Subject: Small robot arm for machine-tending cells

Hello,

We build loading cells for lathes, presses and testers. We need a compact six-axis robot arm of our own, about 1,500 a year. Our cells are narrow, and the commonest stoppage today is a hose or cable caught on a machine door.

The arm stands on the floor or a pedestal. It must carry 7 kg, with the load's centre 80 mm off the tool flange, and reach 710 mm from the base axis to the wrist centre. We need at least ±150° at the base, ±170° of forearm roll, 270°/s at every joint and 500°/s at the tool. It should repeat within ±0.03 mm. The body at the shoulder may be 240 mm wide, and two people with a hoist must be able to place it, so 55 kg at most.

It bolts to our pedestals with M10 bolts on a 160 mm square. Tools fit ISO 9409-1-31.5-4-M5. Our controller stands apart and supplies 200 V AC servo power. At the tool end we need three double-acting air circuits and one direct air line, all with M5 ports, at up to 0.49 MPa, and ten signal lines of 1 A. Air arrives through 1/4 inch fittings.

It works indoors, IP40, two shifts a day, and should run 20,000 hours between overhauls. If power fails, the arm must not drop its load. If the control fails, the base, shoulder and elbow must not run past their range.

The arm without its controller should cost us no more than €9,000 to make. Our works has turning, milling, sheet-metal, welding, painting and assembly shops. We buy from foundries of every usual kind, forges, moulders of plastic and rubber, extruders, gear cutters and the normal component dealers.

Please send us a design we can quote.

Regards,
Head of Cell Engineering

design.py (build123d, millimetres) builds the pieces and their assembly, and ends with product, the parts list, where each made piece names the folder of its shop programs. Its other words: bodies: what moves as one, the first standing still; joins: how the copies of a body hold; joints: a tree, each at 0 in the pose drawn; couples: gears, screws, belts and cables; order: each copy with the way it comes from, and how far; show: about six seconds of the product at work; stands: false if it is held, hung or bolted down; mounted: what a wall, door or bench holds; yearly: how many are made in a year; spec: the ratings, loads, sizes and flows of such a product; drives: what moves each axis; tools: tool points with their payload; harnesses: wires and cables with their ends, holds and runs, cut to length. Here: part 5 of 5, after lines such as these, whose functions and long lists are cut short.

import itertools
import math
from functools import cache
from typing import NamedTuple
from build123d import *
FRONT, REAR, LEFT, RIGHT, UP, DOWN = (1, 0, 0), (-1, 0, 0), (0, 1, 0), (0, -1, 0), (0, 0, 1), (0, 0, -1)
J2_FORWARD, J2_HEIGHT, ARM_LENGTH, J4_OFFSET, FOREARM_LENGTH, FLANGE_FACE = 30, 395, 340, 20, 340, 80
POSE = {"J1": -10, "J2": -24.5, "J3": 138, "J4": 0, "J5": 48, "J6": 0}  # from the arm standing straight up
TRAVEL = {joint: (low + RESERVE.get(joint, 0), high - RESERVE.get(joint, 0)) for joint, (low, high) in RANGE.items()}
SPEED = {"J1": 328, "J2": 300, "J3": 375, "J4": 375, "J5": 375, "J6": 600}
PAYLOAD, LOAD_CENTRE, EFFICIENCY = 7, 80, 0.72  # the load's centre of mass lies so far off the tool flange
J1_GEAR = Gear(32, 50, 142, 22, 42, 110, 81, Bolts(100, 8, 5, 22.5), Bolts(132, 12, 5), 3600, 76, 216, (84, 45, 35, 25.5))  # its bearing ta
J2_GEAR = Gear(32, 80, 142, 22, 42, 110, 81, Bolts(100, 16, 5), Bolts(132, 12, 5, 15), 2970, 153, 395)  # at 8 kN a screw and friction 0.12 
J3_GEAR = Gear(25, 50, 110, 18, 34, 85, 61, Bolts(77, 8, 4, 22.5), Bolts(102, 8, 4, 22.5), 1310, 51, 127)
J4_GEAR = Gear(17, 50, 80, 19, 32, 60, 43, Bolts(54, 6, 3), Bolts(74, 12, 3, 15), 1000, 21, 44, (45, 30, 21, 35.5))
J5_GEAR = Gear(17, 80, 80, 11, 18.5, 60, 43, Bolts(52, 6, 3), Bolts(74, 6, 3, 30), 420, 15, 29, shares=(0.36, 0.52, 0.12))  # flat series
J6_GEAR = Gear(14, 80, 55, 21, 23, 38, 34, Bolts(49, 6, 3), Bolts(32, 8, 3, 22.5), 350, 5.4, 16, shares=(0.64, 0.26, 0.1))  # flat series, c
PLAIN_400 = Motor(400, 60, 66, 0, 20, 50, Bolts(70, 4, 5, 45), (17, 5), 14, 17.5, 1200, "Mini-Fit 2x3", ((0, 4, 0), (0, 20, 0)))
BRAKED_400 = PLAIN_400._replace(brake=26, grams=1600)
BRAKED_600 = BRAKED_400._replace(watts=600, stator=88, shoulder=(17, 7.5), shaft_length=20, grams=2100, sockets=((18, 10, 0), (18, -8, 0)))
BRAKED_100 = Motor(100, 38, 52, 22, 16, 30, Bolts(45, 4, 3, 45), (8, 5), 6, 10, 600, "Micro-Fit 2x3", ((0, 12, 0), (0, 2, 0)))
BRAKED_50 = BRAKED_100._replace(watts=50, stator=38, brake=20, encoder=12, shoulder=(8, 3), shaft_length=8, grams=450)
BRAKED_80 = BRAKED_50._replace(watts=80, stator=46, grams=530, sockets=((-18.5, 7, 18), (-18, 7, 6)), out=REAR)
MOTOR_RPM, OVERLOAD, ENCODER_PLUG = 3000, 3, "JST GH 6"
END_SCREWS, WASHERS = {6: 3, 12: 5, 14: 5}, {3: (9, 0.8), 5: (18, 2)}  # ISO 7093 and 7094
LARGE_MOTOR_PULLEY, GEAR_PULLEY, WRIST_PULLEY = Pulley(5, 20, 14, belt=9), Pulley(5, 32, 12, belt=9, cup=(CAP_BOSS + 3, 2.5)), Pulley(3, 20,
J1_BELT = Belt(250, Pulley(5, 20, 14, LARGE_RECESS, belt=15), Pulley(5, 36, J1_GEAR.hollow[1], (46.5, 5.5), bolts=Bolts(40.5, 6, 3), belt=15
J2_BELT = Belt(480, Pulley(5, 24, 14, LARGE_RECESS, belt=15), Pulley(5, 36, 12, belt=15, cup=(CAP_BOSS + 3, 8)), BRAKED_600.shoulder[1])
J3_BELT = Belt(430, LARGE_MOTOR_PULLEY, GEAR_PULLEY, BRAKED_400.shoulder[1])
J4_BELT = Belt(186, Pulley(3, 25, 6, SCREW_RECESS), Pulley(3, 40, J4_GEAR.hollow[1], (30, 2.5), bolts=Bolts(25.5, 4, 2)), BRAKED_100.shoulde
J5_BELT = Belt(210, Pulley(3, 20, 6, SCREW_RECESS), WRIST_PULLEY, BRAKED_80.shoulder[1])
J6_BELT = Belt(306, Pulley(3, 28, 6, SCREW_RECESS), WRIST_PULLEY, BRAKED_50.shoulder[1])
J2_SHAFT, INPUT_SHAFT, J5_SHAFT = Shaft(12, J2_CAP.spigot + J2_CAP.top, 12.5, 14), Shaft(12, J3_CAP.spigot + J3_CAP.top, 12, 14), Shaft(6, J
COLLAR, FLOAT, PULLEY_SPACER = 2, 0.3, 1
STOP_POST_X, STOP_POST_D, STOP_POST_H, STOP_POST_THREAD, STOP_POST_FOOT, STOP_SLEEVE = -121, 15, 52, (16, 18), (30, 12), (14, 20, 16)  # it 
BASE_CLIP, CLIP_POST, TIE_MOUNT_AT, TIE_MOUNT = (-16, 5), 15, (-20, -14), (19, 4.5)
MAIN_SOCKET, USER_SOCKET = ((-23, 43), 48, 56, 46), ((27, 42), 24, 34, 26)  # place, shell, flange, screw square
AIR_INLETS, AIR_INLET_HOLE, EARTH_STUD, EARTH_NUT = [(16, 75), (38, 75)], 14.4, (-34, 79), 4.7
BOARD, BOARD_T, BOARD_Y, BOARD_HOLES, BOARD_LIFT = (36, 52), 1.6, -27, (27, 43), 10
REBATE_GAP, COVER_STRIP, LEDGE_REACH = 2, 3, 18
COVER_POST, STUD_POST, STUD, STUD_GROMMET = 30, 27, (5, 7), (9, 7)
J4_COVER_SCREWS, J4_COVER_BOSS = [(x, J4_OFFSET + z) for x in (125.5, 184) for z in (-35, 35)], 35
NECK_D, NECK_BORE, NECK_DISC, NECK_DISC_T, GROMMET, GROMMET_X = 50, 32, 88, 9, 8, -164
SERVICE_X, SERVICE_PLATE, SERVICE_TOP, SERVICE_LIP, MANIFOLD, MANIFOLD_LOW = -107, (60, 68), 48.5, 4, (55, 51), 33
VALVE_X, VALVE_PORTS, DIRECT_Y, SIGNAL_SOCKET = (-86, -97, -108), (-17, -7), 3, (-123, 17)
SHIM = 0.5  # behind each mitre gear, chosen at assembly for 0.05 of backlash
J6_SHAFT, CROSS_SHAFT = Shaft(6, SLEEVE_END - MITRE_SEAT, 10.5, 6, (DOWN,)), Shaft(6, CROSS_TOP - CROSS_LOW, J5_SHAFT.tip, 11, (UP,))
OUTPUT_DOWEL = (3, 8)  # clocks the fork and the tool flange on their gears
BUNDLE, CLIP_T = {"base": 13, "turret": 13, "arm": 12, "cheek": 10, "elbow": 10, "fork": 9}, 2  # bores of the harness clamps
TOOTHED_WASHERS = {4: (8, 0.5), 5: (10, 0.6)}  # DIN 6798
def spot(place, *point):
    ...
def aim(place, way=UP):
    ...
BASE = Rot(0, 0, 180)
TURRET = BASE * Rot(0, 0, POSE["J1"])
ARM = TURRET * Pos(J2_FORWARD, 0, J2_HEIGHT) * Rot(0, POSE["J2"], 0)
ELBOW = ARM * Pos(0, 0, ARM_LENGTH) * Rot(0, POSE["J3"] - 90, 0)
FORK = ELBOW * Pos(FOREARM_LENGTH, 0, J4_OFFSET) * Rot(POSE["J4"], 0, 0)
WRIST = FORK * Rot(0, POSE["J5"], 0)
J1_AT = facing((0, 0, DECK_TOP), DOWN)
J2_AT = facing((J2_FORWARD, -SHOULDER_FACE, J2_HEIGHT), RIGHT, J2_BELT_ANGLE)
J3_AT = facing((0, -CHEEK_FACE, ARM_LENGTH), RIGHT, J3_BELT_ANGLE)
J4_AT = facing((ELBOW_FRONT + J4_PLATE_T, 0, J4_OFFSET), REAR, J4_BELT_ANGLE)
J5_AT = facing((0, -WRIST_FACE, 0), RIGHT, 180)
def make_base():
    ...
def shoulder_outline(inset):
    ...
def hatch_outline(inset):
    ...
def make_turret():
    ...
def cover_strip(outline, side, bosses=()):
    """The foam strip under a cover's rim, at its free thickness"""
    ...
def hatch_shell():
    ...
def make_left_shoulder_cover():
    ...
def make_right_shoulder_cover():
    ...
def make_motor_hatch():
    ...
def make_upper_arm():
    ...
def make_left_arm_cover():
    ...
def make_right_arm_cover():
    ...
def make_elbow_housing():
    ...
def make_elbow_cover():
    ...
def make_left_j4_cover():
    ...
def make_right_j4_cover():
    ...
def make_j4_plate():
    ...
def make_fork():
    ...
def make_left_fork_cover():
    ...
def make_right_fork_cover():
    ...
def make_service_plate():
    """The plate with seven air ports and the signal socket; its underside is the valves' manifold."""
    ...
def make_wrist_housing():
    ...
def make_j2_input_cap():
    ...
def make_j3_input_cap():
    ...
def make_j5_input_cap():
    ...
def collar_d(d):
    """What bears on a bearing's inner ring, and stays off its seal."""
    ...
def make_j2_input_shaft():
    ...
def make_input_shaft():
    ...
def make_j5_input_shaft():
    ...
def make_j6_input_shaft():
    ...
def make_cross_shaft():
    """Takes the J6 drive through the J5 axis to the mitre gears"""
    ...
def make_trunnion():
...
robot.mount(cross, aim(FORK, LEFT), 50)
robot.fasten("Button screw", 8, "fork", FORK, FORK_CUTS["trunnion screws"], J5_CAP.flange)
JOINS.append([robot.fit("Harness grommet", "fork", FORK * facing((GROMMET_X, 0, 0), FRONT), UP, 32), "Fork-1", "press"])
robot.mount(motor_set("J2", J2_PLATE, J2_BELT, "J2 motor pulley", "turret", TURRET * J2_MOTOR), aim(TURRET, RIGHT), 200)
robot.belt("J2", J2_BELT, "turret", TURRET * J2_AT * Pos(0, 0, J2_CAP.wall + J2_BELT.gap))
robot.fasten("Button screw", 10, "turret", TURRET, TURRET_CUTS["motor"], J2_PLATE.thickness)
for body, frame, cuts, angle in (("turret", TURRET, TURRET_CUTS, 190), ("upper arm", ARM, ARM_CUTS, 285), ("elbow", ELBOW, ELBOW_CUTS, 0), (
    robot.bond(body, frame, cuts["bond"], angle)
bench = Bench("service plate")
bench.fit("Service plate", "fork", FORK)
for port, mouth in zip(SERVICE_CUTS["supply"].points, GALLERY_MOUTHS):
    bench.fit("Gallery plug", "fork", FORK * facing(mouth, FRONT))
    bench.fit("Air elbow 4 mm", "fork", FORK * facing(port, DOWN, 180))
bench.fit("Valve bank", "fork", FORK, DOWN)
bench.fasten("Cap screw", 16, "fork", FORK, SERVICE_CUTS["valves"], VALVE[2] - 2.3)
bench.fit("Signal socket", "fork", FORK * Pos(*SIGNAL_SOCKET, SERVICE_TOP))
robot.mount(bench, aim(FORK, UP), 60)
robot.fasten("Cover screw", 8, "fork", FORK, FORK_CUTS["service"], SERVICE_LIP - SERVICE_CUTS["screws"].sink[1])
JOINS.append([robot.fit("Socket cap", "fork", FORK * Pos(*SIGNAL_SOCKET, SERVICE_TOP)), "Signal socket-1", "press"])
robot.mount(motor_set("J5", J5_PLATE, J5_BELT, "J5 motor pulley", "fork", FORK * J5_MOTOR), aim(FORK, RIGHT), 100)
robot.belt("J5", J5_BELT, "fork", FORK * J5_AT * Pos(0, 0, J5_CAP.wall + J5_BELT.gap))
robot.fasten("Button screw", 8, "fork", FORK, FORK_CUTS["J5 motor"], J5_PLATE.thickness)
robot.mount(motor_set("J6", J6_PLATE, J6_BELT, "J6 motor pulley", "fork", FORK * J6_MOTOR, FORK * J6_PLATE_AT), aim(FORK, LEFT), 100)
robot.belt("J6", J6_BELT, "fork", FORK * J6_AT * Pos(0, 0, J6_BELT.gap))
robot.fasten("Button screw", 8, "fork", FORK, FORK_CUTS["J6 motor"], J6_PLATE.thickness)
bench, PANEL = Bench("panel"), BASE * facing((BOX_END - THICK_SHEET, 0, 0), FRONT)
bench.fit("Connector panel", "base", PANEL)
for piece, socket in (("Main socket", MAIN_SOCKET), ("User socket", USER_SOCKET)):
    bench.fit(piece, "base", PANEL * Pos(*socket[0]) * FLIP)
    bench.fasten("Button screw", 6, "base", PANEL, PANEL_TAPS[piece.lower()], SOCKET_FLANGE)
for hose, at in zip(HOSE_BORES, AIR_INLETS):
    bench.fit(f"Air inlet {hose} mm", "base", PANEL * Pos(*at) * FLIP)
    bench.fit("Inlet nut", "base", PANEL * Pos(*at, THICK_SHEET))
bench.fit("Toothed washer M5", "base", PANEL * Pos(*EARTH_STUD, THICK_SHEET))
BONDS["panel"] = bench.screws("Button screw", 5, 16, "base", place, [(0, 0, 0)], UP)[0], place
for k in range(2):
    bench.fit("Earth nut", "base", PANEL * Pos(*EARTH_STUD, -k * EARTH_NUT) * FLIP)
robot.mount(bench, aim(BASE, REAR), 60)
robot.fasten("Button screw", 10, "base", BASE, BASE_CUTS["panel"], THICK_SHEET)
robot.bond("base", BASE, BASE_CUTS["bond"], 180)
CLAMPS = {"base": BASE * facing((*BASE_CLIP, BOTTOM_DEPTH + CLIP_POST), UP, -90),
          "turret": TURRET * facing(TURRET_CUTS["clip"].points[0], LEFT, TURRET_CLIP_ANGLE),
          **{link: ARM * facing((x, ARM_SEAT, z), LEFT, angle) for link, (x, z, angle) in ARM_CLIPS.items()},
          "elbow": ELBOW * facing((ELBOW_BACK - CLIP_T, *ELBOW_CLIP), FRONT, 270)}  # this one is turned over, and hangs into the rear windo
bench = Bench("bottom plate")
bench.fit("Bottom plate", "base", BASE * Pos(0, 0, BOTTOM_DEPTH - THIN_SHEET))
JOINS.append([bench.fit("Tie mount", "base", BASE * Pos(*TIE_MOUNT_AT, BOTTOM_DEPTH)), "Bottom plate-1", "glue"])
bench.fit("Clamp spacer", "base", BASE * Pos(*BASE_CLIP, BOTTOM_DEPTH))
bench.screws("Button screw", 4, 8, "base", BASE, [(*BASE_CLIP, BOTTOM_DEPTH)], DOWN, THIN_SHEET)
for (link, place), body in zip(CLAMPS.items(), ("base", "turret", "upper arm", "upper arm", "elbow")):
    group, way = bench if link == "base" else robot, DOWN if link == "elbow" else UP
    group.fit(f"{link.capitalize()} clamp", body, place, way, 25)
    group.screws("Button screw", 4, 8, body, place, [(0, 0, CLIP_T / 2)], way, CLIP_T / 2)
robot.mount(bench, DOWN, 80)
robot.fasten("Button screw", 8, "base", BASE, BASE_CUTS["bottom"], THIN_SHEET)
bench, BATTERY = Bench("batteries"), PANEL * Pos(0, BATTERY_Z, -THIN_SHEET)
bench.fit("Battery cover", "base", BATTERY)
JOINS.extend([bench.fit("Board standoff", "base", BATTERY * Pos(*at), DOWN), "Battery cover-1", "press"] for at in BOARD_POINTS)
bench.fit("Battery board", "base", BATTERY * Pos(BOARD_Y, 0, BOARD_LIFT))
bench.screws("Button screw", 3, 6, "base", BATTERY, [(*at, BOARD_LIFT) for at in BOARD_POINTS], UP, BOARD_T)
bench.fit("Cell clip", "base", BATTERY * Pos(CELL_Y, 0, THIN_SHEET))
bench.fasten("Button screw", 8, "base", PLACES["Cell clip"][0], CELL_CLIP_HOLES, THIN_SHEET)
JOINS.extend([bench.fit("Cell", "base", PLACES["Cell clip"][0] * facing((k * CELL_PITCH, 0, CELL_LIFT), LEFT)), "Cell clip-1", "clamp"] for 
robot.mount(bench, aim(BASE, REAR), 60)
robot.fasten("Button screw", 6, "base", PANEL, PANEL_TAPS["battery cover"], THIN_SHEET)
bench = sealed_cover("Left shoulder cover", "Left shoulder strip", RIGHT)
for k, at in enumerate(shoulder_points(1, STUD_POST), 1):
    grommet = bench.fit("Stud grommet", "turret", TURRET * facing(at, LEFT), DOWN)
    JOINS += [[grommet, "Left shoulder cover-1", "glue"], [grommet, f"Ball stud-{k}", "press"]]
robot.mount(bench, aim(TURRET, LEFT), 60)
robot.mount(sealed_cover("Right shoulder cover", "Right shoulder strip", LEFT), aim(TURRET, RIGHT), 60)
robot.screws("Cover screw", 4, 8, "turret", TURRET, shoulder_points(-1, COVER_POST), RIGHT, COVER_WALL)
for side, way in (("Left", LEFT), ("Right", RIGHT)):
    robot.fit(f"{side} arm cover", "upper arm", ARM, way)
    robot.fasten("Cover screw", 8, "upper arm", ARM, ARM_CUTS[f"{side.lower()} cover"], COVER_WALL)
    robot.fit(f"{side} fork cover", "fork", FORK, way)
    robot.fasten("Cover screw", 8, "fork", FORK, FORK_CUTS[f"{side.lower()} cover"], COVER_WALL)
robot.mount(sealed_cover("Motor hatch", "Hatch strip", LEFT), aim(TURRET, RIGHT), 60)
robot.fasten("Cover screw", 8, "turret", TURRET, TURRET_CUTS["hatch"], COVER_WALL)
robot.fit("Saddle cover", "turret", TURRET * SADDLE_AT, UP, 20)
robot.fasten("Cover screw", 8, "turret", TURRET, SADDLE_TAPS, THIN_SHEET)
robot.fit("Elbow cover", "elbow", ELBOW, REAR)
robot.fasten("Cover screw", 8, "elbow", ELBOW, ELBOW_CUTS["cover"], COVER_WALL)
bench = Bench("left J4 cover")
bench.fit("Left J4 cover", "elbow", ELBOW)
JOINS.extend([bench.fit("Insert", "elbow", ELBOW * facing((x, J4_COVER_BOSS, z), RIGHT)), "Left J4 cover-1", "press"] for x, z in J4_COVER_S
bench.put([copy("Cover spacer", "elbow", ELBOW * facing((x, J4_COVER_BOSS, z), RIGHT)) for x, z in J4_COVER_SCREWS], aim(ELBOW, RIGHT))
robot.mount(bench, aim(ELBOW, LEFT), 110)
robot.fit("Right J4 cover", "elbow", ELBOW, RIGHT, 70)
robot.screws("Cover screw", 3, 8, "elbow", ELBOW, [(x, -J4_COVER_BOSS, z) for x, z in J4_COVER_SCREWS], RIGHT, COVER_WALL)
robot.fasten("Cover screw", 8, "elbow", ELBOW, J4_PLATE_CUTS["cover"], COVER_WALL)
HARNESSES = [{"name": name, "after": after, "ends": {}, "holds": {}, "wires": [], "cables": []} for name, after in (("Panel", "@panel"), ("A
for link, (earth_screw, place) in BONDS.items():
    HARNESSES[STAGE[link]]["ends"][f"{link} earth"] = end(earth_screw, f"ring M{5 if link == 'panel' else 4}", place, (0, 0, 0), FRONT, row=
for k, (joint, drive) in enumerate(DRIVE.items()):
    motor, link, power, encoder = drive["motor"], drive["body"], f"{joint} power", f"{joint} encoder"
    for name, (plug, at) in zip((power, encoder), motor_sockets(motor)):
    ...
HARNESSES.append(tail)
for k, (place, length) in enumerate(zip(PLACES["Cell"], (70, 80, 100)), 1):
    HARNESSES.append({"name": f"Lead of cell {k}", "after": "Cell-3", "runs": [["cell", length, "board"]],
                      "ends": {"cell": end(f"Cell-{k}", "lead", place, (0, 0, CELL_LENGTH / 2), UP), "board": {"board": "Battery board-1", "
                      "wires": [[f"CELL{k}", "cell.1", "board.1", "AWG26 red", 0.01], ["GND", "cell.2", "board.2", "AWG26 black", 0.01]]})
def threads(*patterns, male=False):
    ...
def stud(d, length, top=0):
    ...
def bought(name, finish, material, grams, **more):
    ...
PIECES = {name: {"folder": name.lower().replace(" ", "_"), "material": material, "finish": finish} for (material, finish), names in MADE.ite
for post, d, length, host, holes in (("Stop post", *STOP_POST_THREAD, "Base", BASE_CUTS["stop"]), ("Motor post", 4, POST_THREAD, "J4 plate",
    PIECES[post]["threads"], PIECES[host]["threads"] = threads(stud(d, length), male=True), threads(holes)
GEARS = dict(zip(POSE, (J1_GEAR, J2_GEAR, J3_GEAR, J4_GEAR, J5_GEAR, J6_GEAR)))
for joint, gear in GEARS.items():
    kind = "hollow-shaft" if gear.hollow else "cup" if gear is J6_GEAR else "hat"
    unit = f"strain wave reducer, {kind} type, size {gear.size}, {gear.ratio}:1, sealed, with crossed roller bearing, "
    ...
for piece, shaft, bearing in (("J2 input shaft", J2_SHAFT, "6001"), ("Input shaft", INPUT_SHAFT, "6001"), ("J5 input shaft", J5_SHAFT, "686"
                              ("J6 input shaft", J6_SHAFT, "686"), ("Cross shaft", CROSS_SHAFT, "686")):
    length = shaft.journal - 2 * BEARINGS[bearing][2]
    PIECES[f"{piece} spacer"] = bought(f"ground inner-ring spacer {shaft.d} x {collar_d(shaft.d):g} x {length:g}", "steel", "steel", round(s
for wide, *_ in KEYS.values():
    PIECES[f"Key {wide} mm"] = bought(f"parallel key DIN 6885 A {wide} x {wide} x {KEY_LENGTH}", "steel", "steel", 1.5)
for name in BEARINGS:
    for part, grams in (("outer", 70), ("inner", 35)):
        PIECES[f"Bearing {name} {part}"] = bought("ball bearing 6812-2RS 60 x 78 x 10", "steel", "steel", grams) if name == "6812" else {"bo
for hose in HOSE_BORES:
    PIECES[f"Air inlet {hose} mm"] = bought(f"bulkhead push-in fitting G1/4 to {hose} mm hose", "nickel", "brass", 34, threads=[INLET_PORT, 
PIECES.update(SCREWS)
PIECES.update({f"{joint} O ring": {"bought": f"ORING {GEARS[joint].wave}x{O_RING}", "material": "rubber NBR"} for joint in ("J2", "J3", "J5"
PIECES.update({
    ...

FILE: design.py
    "Cover spacer": bought("round spacer M3 x 70, male and female", "zinc steel", "steel", 10, threads=threads(stud(3, 6), male=True) + threads(stud(3, 9, 2 * J4_COVER_BOSS))),
    "Ball stud": bought("hexagon ball stud M4 x 27, ball 5", "zinc steel", "steel", 10, threads=threads(stud(4, 10), male=True)),
    "Stud grommet": bought("rubber socket for a 5 mm ball stud", "black rubber", "rubber EPDM", 0.4),
    "Clamp spacer": bought(f"hexagon spacer M4 x {CLIP_POST}, female", "zinc steel", "steel", 3.5, threads=threads(stud(4, CLIP_POST, CLIP_POST))),
    **{f"{link.capitalize()} clamp": bought(f"cushioned P-clip {BUNDLE[link]} mm", "zinc steel", "steel", 6) for link in CLAMPS},
    "Harness grommet": bought(f"split cable grommet {NECK_BORE} x {BUNDLE['fork']}", "black rubber", "rubber NBR", 5),
    **{f"{cover} strip": bought(f"self-adhesive EPDM foam strip {COVER_STRIP} x {COVER_STRIP}, cut to length", "light grey rubber", "foam", 0.6) for cover in ("Hatch", "Left shoulder", "Right shoulder")},
    "Tie mount": bought("self-adhesive cable tie mount 19 x 19", "black plastic", "PA6", 0.6),
    "Valve bank": bought("three 5/2 double-solenoid valves, 10 mm, 24 V 0.35 W, with sub-base gaskets, on a wiring block", "light grey plastic", "aluminium", 47),
    "Signal socket": bought("circular panel socket M12, 10 contacts, 1 A", "nickel", "brass", 14, threads=threads(stud(12, SERVICE_TOP - MANIFOLD_LOW), male=True)),
    "Socket cap": bought("dust cap for the M12 socket", "black rubber", "rubber NBR", 5),
    "Main socket": bought("circular flange socket, shell 48: 18 power contacts, 500 V 13 A, parted by a bridged row of 8 earth contacts from 30 signal contacts", "nickel", "aluminium", 130),
    "User socket": bought("circular flange socket, shell 24, 24 contacts, 1 A", "nickel", "aluminium", 30),
    "Air elbow 4 mm": bought("long swivel push-in elbow M5 to 4 mm hose", "nickel", "brass", 8, threads=threads(stud(5, 3.5), male=True)),
    "Gallery plug": bought("sealing plug M5", "nickel", "brass", 0.4, threads=threads(stud(5, 3), male=True)),
    "Inlet nut": bought("bulkhead nut M14 x 1", "nickel", "brass", 4, threads=threads(stud(INLET_THREAD, 5, 5))),
    "Earth nut": {"bought": "ISO4032 M5"},
    "Insert": {"bought": "INSERT M3x6"},
    "Board standoff": {"bought": f"STANDOFF M3x{BOARD_LIFT}"},
    "Cell clip": bought("spring clip for three AA cells", "black plastic", "PA6", 9, threads=threads(CELL_CLIP_HOLES)),
    "Cell": bought("primary lithium cell ER14505 3.6 V 2.4 Ah, with lead and JST PH plug", "#6a4fa0 plastic", "steel", 19)})


def hinge(name, on, moves, place, way=UP):
    limits = {"range": [end - POSE[name] for end in TRAVEL[name]]} if name in TRAVEL else {}
    return {"name": name, "type": "hinge", "on": on, "moves": moves, "at": tuple(place.position), "axis": aim(place, way), **limits}


LINKS = ["base", "turret", "upper arm", "elbow", "fork", "wrist", "flange"]
AXES = {"J1": (BASE * J1_AT, DOWN), "J2": (TURRET * J2_AT, DOWN), "J3": (ARM * J3_AT, DOWN), "J4": (ELBOW * J4_AT, DOWN), "J5": (FORK * J5_AT, DOWN), "J6": (J6_GEAR_AT, UP)}
JOINTS, COUPLES, DRIVES = [], [], []

for (joint, (place, way)), on, moves in zip(AXES.items(), LINKS, LINKS[1:]):
    drive, gear, belted = DRIVE[joint], GEARS[joint], "J6 cross" if joint == "J6" else f"{joint} input"
    JOINTS += [hinge(joint, on, moves, place, way), hinge(f"{joint} input", on, f"{joint} input", place, way), hinge(f"{joint} rotor", drive["body"], f"{joint} rotor", drive["motor_place"])]
    COUPLES.append({"follows": f"{joint} input", "drive": joint, "ratio": -gear.ratio, "between": [f"{joint} wave generator-1", f"{joint} flexspline-1"], "unit": True})
    if joint == "J6":
        # The cross shaft runs in the fork's trunnion; its turn is counted from the wrist, as the mitre gears feel it
        JOINTS.append(hinge(belted, "wrist", belted, CROSS_AT))
        COUPLES.append({"follows": belted, "drive": "J6 input", "ratio": -1, "between": ["Mitre gear-2", "Mitre gear-1"]})
    COUPLES.append({"follows": f"{joint} rotor", "drive": belted, "between": [drive["motor_pulley"], drive["pulley"]], "belt": f"{joint} belt-1"})
    # What the motor gives through belt and gear, or what the gear bears if that is less.
    torque = drive["motor"].watts / (MOTOR_RPM * math.tau / 60) * drive["belt"].gear.teeth / drive["belt"].motor.teeth * gear.ratio * EFFICIENCY
    DRIVES.append({"joint": joint, "by": [drive["stator"], drive["rotor"]], "rated": round(min(torque, gear.rated), 1), "peak": round(min(OVERLOAD * torque, gear.peak), 1),
                   "speed": SPEED[joint], "brake": "brake" in drive, **({"with": "J5"} if joint == "J6" else {})})


def move(seconds, *angles):
    return {"move": {joint: angle - POSE[joint] for joint, angle in zip(POSE, angles)}, "seconds": seconds}


def copies(piece, shape):
    return [place * shape for place in PLACES[piece]]


if __name__ == "__main__":
    assembly = Compound(children=[
        *copies("Base", make_base()),  # Base
        *copies("Stop post", make_stop_post()),  # Stop post
        *copies("Turret", make_turret()),  # Turret
        *copies("J1 liner", make_j1_liner()),  # J1 liner
        *copies("J1 pulley", make_j1_pulley()),  # J1 pulley
        *copies("J1 motor plate", make_j1_motor_plate()),  # J1 motor plate
        *copies("J1 motor pulley", make_j1_motor_pulley()),  # J1 motor pulley
        *copies("J2 motor pulley", make_j2_motor_pulley()),  # J2 motor pulley
        *copies("Motor pulley", make_motor_pulley()),  # Motor pulley
        *copies("Upper arm", make_upper_arm()),  # Upper arm
        *copies("J2 input cap", make_j2_input_cap()),  # J2 input cap
        *copies("J2 input shaft", make_j2_input_shaft()),  # J2 input shaft
        *copies("J2 pulley", make_j2_pulley()),  # J2 pulley
        *copies("Input shaft", make_input_shaft()),  # Input shaft
        *copies("Gear pulley", make_gear_pulley()),  # Gear pulley
        *copies("Trunnion", make_trunnion()),  # Trunnion
        *copies("Stop pin", make_stop_pin()),  # Stop pin
        *copies("J2 stop buffer", make_j2_stop_buffer()),  # J2 stop buffer
        *copies("J3 stop buffer", make_j3_stop_buffer()),  # J3 stop buffer
        *copies("J2 motor plate", make_j2_motor_plate()),  # J2 motor plate
        *copies("Elbow housing", make_elbow_housing()),  # Elbow housing
        *copies("J3 input cap", make_j3_input_cap()),  # J3 input cap
        *copies("J3 motor plate", make_j3_motor_plate()),  # J3 motor plate
        *copies("J4 liner", make_j4_liner()),  # J4 liner
        *copies("J4 plate", make_j4_plate()),  # J4 plate
        *copies("Motor post", make_motor_post()),  # Motor post
        *copies("J4 pulley", make_j4_pulley()),  # J4 pulley
        *copies("J4 motor plate", make_j4_motor_plate()),  # J4 motor plate
        *copies("J4 motor pulley", make_j4_motor_pulley()),  # J4 motor pulley
        *copies("Fork", make_fork()),  # Fork
        *copies("J6 bearing sleeve", make_j6_bearing_sleeve()),  # J6 bearing sleeve
        *copies("J6 input shaft", make_j6_input_shaft()),  # J6 input shaft
        *copies("Wrist trunnion", make_wrist_trunnion()),  # Wrist trunnion
        *copies("Cross shaft", make_cross_shaft()),  # Cross shaft
        *copies("Wrist pulley", make_wrist_pulley()),  # Wrist pulley
        *copies("J5 motor pulley", make_j5_motor_pulley()),  # J5 motor pulley
        *copies("J6 motor pulley", make_j6_motor_pulley()),  # J6 motor pulley
        *copies("Wrist housing", make_wrist_housing()),  # Wrist housing
        *copies("Nose cap", make_nose_cap()),  # Nose cap
        *copies("Tool flange", make_tool_flange()),  # Tool flange
        *copies("J5 input cap", make_j5_input_cap()),  # J5 input cap
        *copies("J5 input shaft", make_j5_input_shaft()),  # J5 input shaft
        *copies("Service plate", make_service_plate()),  # Service plate
        *copies("J5 motor plate", make_j5_motor_plate()),  # J5 motor plate
        *copies("J6 motor plate", make_j6_motor_plate()),  # J6 motor plate
        *copies("Bottom plate", make_bottom_plate()),  # Bottom plate
        *copies("Connector panel", make_connector_panel()),  # Connector panel
        *copies("Battery cover", make_battery_cover()),  # Battery cover
        *copies("Battery board", make_battery_board()),  # Battery board
        *copies("Left shoulder cover", make_left_shoulder_cover()),  # Left shoulder cover
        *copies("Right shoulder cover", make_right_shoulder_cover()),  # Right shoulder cover
        *copies("Left arm cover", make_left_arm_cover()),  # Left arm cover
        *copies("Left fork cover", make_left_fork_cover()),  # Left fork cover
        *copies("Right arm cover", make_right_arm_cover()),  # Right arm cover
        *copies("Right fork cover", make_right_fork_cover()),  # Right fork cover
        *copies("Motor hatch", make_motor_hatch()),  # Motor hatch
        *copies("Saddle cover", make_saddle_cover()),  # Saddle cover
        *copies("Elbow cover", make_elbow_cover()),  # Elbow cover
        *copies("Left J4 cover", make_left_j4_cover()),  # Left J4 cover
        *copies("Right J4 cover", make_right_j4_cover()),  # Right J4 cover
        *copies("J1 belt", timing_belt(J1_BELT)),  # J1 belt
        *copies("J1 circular spline", gear_spline(J1_GEAR)),  # J1 circular spline
        *copies("J1 flexspline", gear_output(J1_GEAR)),  # J1 flexspline
        *copies("J1 wave generator", hollow_wave_generator(J1_GEAR, J1_BELT)),  # J1 wave generator
        *copies("J2 O ring", o_ring(J2_GEAR)),  # J2 O ring
        *copies("J2 belt", timing_belt(J2_BELT)),  # J2 belt
        *copies("J2 circular spline", gear_spline(J2_GEAR)),  # J2 circular spline
        *copies("J2 flexspline", gear_output(J2_GEAR)),  # J2 flexspline
        *copies("J2 wave generator", wave_generator(J2_GEAR, INPUT_SHAFT)),  # J2 wave generator
        *copies("J3 O ring", o_ring(J3_GEAR)),  # J3 O ring
        *copies("J3 belt", timing_belt(J3_BELT)),  # J3 belt
        *copies("J3 circular spline", gear_spline(J3_GEAR)),  # J3 circular spline
        *copies("J3 flexspline", gear_output(J3_GEAR)),  # J3 flexspline
        *copies("J3 wave generator", wave_generator(J3_GEAR, INPUT_SHAFT)),  # J3 wave generator
        *copies("J4 belt", timing_belt(J4_BELT)),  # J4 belt
        *copies("J4 circular spline", gear_spline(J4_GEAR)),  # J4 circular spline
        *copies("J4 flexspline", gear_output(J4_GEAR)),  # J4 flexspline
        *copies("J4 wave generator", hollow_wave_generator(J4_GEAR, J4_BELT)),  # J4 wave generator
        *copies("J5 O ring", o_ring(J5_GEAR)),  # J5 O ring
        *copies("J5 belt", timing_belt(J5_BELT)),  # J5 belt
        *copies("J5 circular spline", gear_spline(J5_GEAR)),  # J5 circular spline
        *copies("J5 flexspline", gear_output(J5_GEAR)),  # J5 flexspline
        *copies("J5 wave generator", wave_generator(J5_GEAR, J5_SHAFT)),  # J5 wave generator
        *copies("J6 belt", timing_belt(J6_BELT)),  # J6 belt
        *copies("J6 circular spline", j6_gear_spline()),  # J6 circular spline
        *copies("J6 flexspline", j6_gear_output()),  # J6 flexspline
        *copies("J6 wave generator", wave_generator(J6_GEAR, J6_SHAFT)),  # J6 wave generator
        *copies("J1 motor encoder", motor_encoder(PLAIN_400)),  # J1 motor encoder
        *copies("J1 motor rotor", motor_rotor(PLAIN_400)),  # J1 motor rotor
        *copies("J1 motor stator", motor_stator(PLAIN_400)),  # J1 motor stator
        *copies("J2 motor brake", motor_brake(BRAKED_600)),  # J2 motor brake
        *copies("J2 motor encoder", motor_encoder(BRAKED_600)),  # J2 motor encoder
        *copies("J2 motor rotor", motor_rotor(BRAKED_600)),  # J2 motor rotor
        *copies("J2 motor stator", motor_stator(BRAKED_600)),  # J2 motor stator
        *copies("J3 motor brake", motor_brake(BRAKED_400)),  # J3 motor brake
        *copies("J3 motor encoder", motor_encoder(BRAKED_400)),  # J3 motor encoder
        *copies("J3 motor rotor", motor_rotor(BRAKED_400)),  # J3 motor rotor
        *copies("J3 motor stator", motor_stator(BRAKED_400)),  # J3 motor stator
        *copies("J4 motor brake", motor_brake(BRAKED_100)),  # J4 motor brake
        *copies("J4 motor encoder", motor_encoder(BRAKED_100)),  # J4 motor encoder
        *copies("J4 motor rotor", motor_rotor(BRAKED_100)),  # J4 motor rotor
        *copies("J4 motor stator", motor_stator(BRAKED_100)),  # J4 motor stator
        *copies("J5 motor brake", motor_brake(BRAKED_80)),  # J5 motor brake
        *copies("J5 motor encoder", motor_encoder(BRAKED_80)),  # J5 motor encoder
        *copies("J5 motor rotor", motor_rotor(BRAKED_80)),  # J5 motor rotor
        *copies("J5 motor stator", motor_stator(BRAKED_80)),  # J5 motor stator
        *copies("J6 motor brake", motor_brake(BRAKED_50)),  # J6 motor brake
        *copies("J6 motor encoder", motor_encoder(BRAKED_50)),  # J6 motor encoder
        *copies("J6 motor rotor", motor_rotor(BRAKED_50)),  # J6 motor rotor
        *copies("J6 motor stator", motor_stator(BRAKED_50)),  # J6 motor stator
        *copies("Air elbow 4 mm", air_elbow()),  # Air elbow 4 mm
        *copies("Air inlet 4 mm", air_inlet(4)),  # Air inlet 4 mm
        *copies("Air inlet 6 mm", air_inlet(6)),  # Air inlet 6 mm
        *copies("Arm clamp", harness_clamp(BUNDLE["arm"])),  # Arm clamp
        *copies("Ball stud", ball_stud()),  # Ball stud
        *copies("Base clamp", harness_clamp(BUNDLE["base"])),  # Base clamp
        *copies("Bearing 686 inner", bearing_ring("686", outer=False)),  # Bearing 686 inner
        *copies("Bearing 686 outer", bearing_ring("686", outer=True)),  # Bearing 686 outer
        *copies("Bearing 6805 inner", bearing_ring("6805", outer=False)),  # Bearing 6805 inner
        *copies("Bearing 6805 outer", bearing_ring("6805", outer=True)),  # Bearing 6805 outer
        *copies("Bearing 6812 inner", bearing_ring("6812", outer=False)),  # Bearing 6812 inner
        *copies("Bearing 6812 outer", bearing_ring("6812", outer=True)),  # Bearing 6812 outer
        *copies("Bearing 6001 inner", bearing_ring("6001", outer=False)),  # Bearing 6001 inner
        *copies("Bearing 6001 outer", bearing_ring("6001", outer=True)),  # Bearing 6001 outer
        *copies("Board standoff", ring(STANDOFF_D, 3, BOARD_LIFT)),  # Board standoff
        *copies("Cell", cell()),  # Cell
        *copies("Cell clip", cell_clip()),  # Cell clip
        *copies("Cheek clamp", harness_clamp(BUNDLE["cheek"])),  # Cheek clamp
        *copies("Clamp spacer", nut(4, 7, CLIP_POST)),  # Clamp spacer
        *copies("Cover post", spacer(4, COVER_POST)),  # Cover post
        *copies("Cover spacer", spacer(3, 2 * J4_COVER_BOSS, round_d=5)),  # Cover spacer
        *copies("Cross shaft spacer", bearing_spacer(CROSS_SHAFT, "686")),  # Cross shaft spacer
        *copies("Dowel", dowel(4, 10)),  # Dowel
        *copies("Earth nut", nut(5, 8, EARTH_NUT)),  # Earth nut
        *copies("Elbow clamp", harness_clamp(BUNDLE["elbow"])),  # Elbow clamp
        *copies("Gallery plug", screw_plug()),  # Gallery plug
        *copies("Harness grommet", ring(NECK_BORE + 0.2, BUNDLE["fork"], GROMMET)),  # Harness grommet
        *copies("Hatch strip", cover_strip(hatch_outline, -1, hatch_shell().bosses)),  # Hatch strip
        *copies("Left shoulder strip", cover_strip(shoulder_outline, 1)),  # Left shoulder strip
        *copies("Right shoulder strip", cover_strip(shoulder_outline, -1)),  # Right shoulder strip
        *copies("Inlet nut", nut(INLET_THREAD, 17, 5)),  # Inlet nut
        *copies("Input shaft spacer", bearing_spacer(INPUT_SHAFT, "6001")),  # Input shaft spacer
        *copies("Insert", ring(4, 3, 6, -6)),  # Insert
        *copies("J2 input shaft spacer", bearing_spacer(J2_SHAFT, "6001")),  # J2 input shaft spacer
        *copies("J5 input shaft spacer", bearing_spacer(J5_SHAFT, "686")),  # J5 input shaft spacer
        *copies("J6 input shaft spacer", bearing_spacer(J6_SHAFT, "686")),  # J6 input shaft spacer

        *copies("Key 4 mm", parallel_key(GEAR_PULLEY.bore)),  # Key 4 mm
        *copies("Key 5 mm", parallel_key(LARGE_MOTOR_PULLEY.bore)),  # Key 5 mm
        *copies("Main socket", round_socket(MAIN_SOCKET)),  # Main socket
        *copies("Mitre gear", mitre_gear()),  # Mitre gear
        *copies("Mitre shim", ring(8, J6_SHAFT.d + 0.1, SHIM)),  # Mitre shim
        *copies("Output dowel", dowel(*OUTPUT_DOWEL)),  # Output dowel
        *copies("Pulley spacer", ring(collar_d(J2_SHAFT.d), J2_SHAFT.d + 0.1, PULLEY_SPACER)),  # Pulley spacer
        *copies("Signal socket", signal_socket()),  # Signal socket
        *copies("Socket cap", socket_cap()),  # Socket cap
        *copies("Stop sleeve", ring(STOP_SLEEVE[1], STOP_SLEEVE[0], STOP_SLEEVE[2])),  # Stop sleeve
        *copies("Stud grommet", ring(STUD_GROMMET[0] - 0.1, STUD[0] - 1.1, STUD_GROMMET[1])),  # Stud grommet
        *copies("Tie mount", tie_mount()),  # Tie mount
        *copies("Toothed washer M4", ring(TOOTHED_WASHERS[4][0], 4.3, TOOTHED_WASHERS[4][1])),  # Toothed washer M4
        *copies("Toothed washer M5", ring(TOOTHED_WASHERS[5][0], 5.3, TOOTHED_WASHERS[5][1])),  # Toothed washer M5
        *copies("Turret clamp", harness_clamp(BUNDLE["turret"])),  # Turret clamp
        *copies("User socket", round_socket(USER_SOCKET)),  # User socket
        *copies("Valve bank", valve_bank()),  # Valve bank
        *copies("Washer M3", ring(WASHERS[3][0], 3.2, WASHERS[3][1])),  # Washer M3
        *copies("Washer M5", ring(WASHERS[5][0], 5.3, WASHERS[5][1])),  # Washer M5
        *copies("Button screw M3x6", screw("ISO7380", 3, 6)),  # Button screw M3x6
        *copies("Button screw M3x8", screw("ISO7380", 3, 8)),  # Button screw M3x8
        *copies("Button screw M4x6", screw("ISO7380", 4, 6)),  # Button screw M4x6
        *copies("Button screw M4x8", screw("ISO7380", 4, 8)),  # Button screw M4x8
        *copies("Button screw M4x10", screw("ISO7380", 4, 10)),  # Button screw M4x10
        *copies("Button screw M5x10", screw("ISO7380", 5, 10)),  # Button screw M5x10
        *copies("Button screw M5x12", screw("ISO7380", 5, 12)),  # Button screw M5x12
        *copies("Button screw M5x16", screw("ISO7380", 5, 16)),  # Button screw M5x16
        *copies("Cap screw M2x6", screw("ISO4762", 2, 6)),  # Cap screw M2x6
        *copies("Cap screw M2x16", screw("ISO4762", 2, 16)),  # Cap screw M2x16
        *copies("Cap screw M3x8", screw("ISO4762", 3, 8)),  # Cap screw M3x8
        *copies("Cap screw M3x12", screw("ISO4762", 3, 12)),  # Cap screw M3x12
        *copies("Cap screw M3x16", screw("ISO4762", 3, 16)),  # Cap screw M3x16
        *copies("Cap screw M3x25", screw("ISO4762", 3, 25)),  # Cap screw M3x25
        *copies("Cap screw M3x30", screw("ISO4762", 3, 30)),  # Cap screw M3x30
        *copies("Cap screw M4x10", screw("ISO4762", 4, 10)),  # Cap screw M4x10
        *copies("Cap screw M4x16", screw("ISO4762", 4, 16)),  # Cap screw M4x16
        *copies("Cap screw M4x25", screw("ISO4762", 4, 25)),  # Cap screw M4x25
        *copies("Cap screw M5x16", screw("ISO4762", 5, 16)),  # Cap screw M5x16
        *copies("Cap screw M5x20", screw("ISO4762", 5, 20)),  # Cap screw M5x20
        *copies("Cap screw M5x30", screw("ISO4762", 5, 30)),  # Cap screw M5x30
        *copies("Cap screw M6x16", screw("ISO4762", 6, 16)),  # Cap screw M6x16
        *copies("Countersunk screw M3x8", countersunk_screw(3, 8)),  # Countersunk screw M3x8
        *copies("Cover screw M3x8", screw("ISO7380", 3, 8)),  # Cover screw M3x8
        *copies("Cover screw M4x8", screw("ISO7380", 4, 8)),  # Cover screw M4x8
        *copies("Set screw M3x4", set_screw(3, 4)),  # Set screw M3x4
    ])

product = {
    "name": "Compact six-axis robot arm",
    "yearly": 1500,
    "pieces": PIECES,
    "bodies": BODIES,
    "joins": JOINS,
    "joints": JOINTS,
    "couples": COUPLES,
    "drives": DRIVES,
    "tools": [{"on": "Tool flange-1", "at": spot(WRIST, FLANGE_FACE, 0, 0), "payload_kg": PAYLOAD}],
    "harnesses": HARNESSES,
    "order": robot.steps,
    "show": [move(1.2, -80, 35, 95, 0, 50, 0), move(0.6, -80, 55, 95, 0, 30, 0), move(0.7, -80, 20, 95, 0, 65, 90),
             move(1.5, 95, 5, 100, 90, 45, 180), move(0.8, 95, 40, 50, 170, 0, 360), move(1.5, *POSE.values())],
    "stands": False,
    "mounted": ["Base-1"],
    "spec": {"grams": 49000, "volts": 200, "watts": sum(drive["motor"].watts for drive in DRIVE.values()), "ip": 40, "mates": [["Tool flange-1", "PCD 31.5"], ["Base-1", "holes 160"]],
             "loads": [{"on": "Tool flange-1", "newtons": round(PAYLOAD * 9.81), "way": DOWN, "at": spot(WRIST, FLANGE_FACE + LOAD_CENTRE, 0, 0)}],
             "flows": [{"of": "air", "bar": 4.9, "in": spot(PLACES["Air inlet 6 mm"][0], 0, 0, 8), "out": spot(FORK, VALVE_X[0], DIRECT_Y, SERVICE_TOP - 2), "bore": 2}]},
}
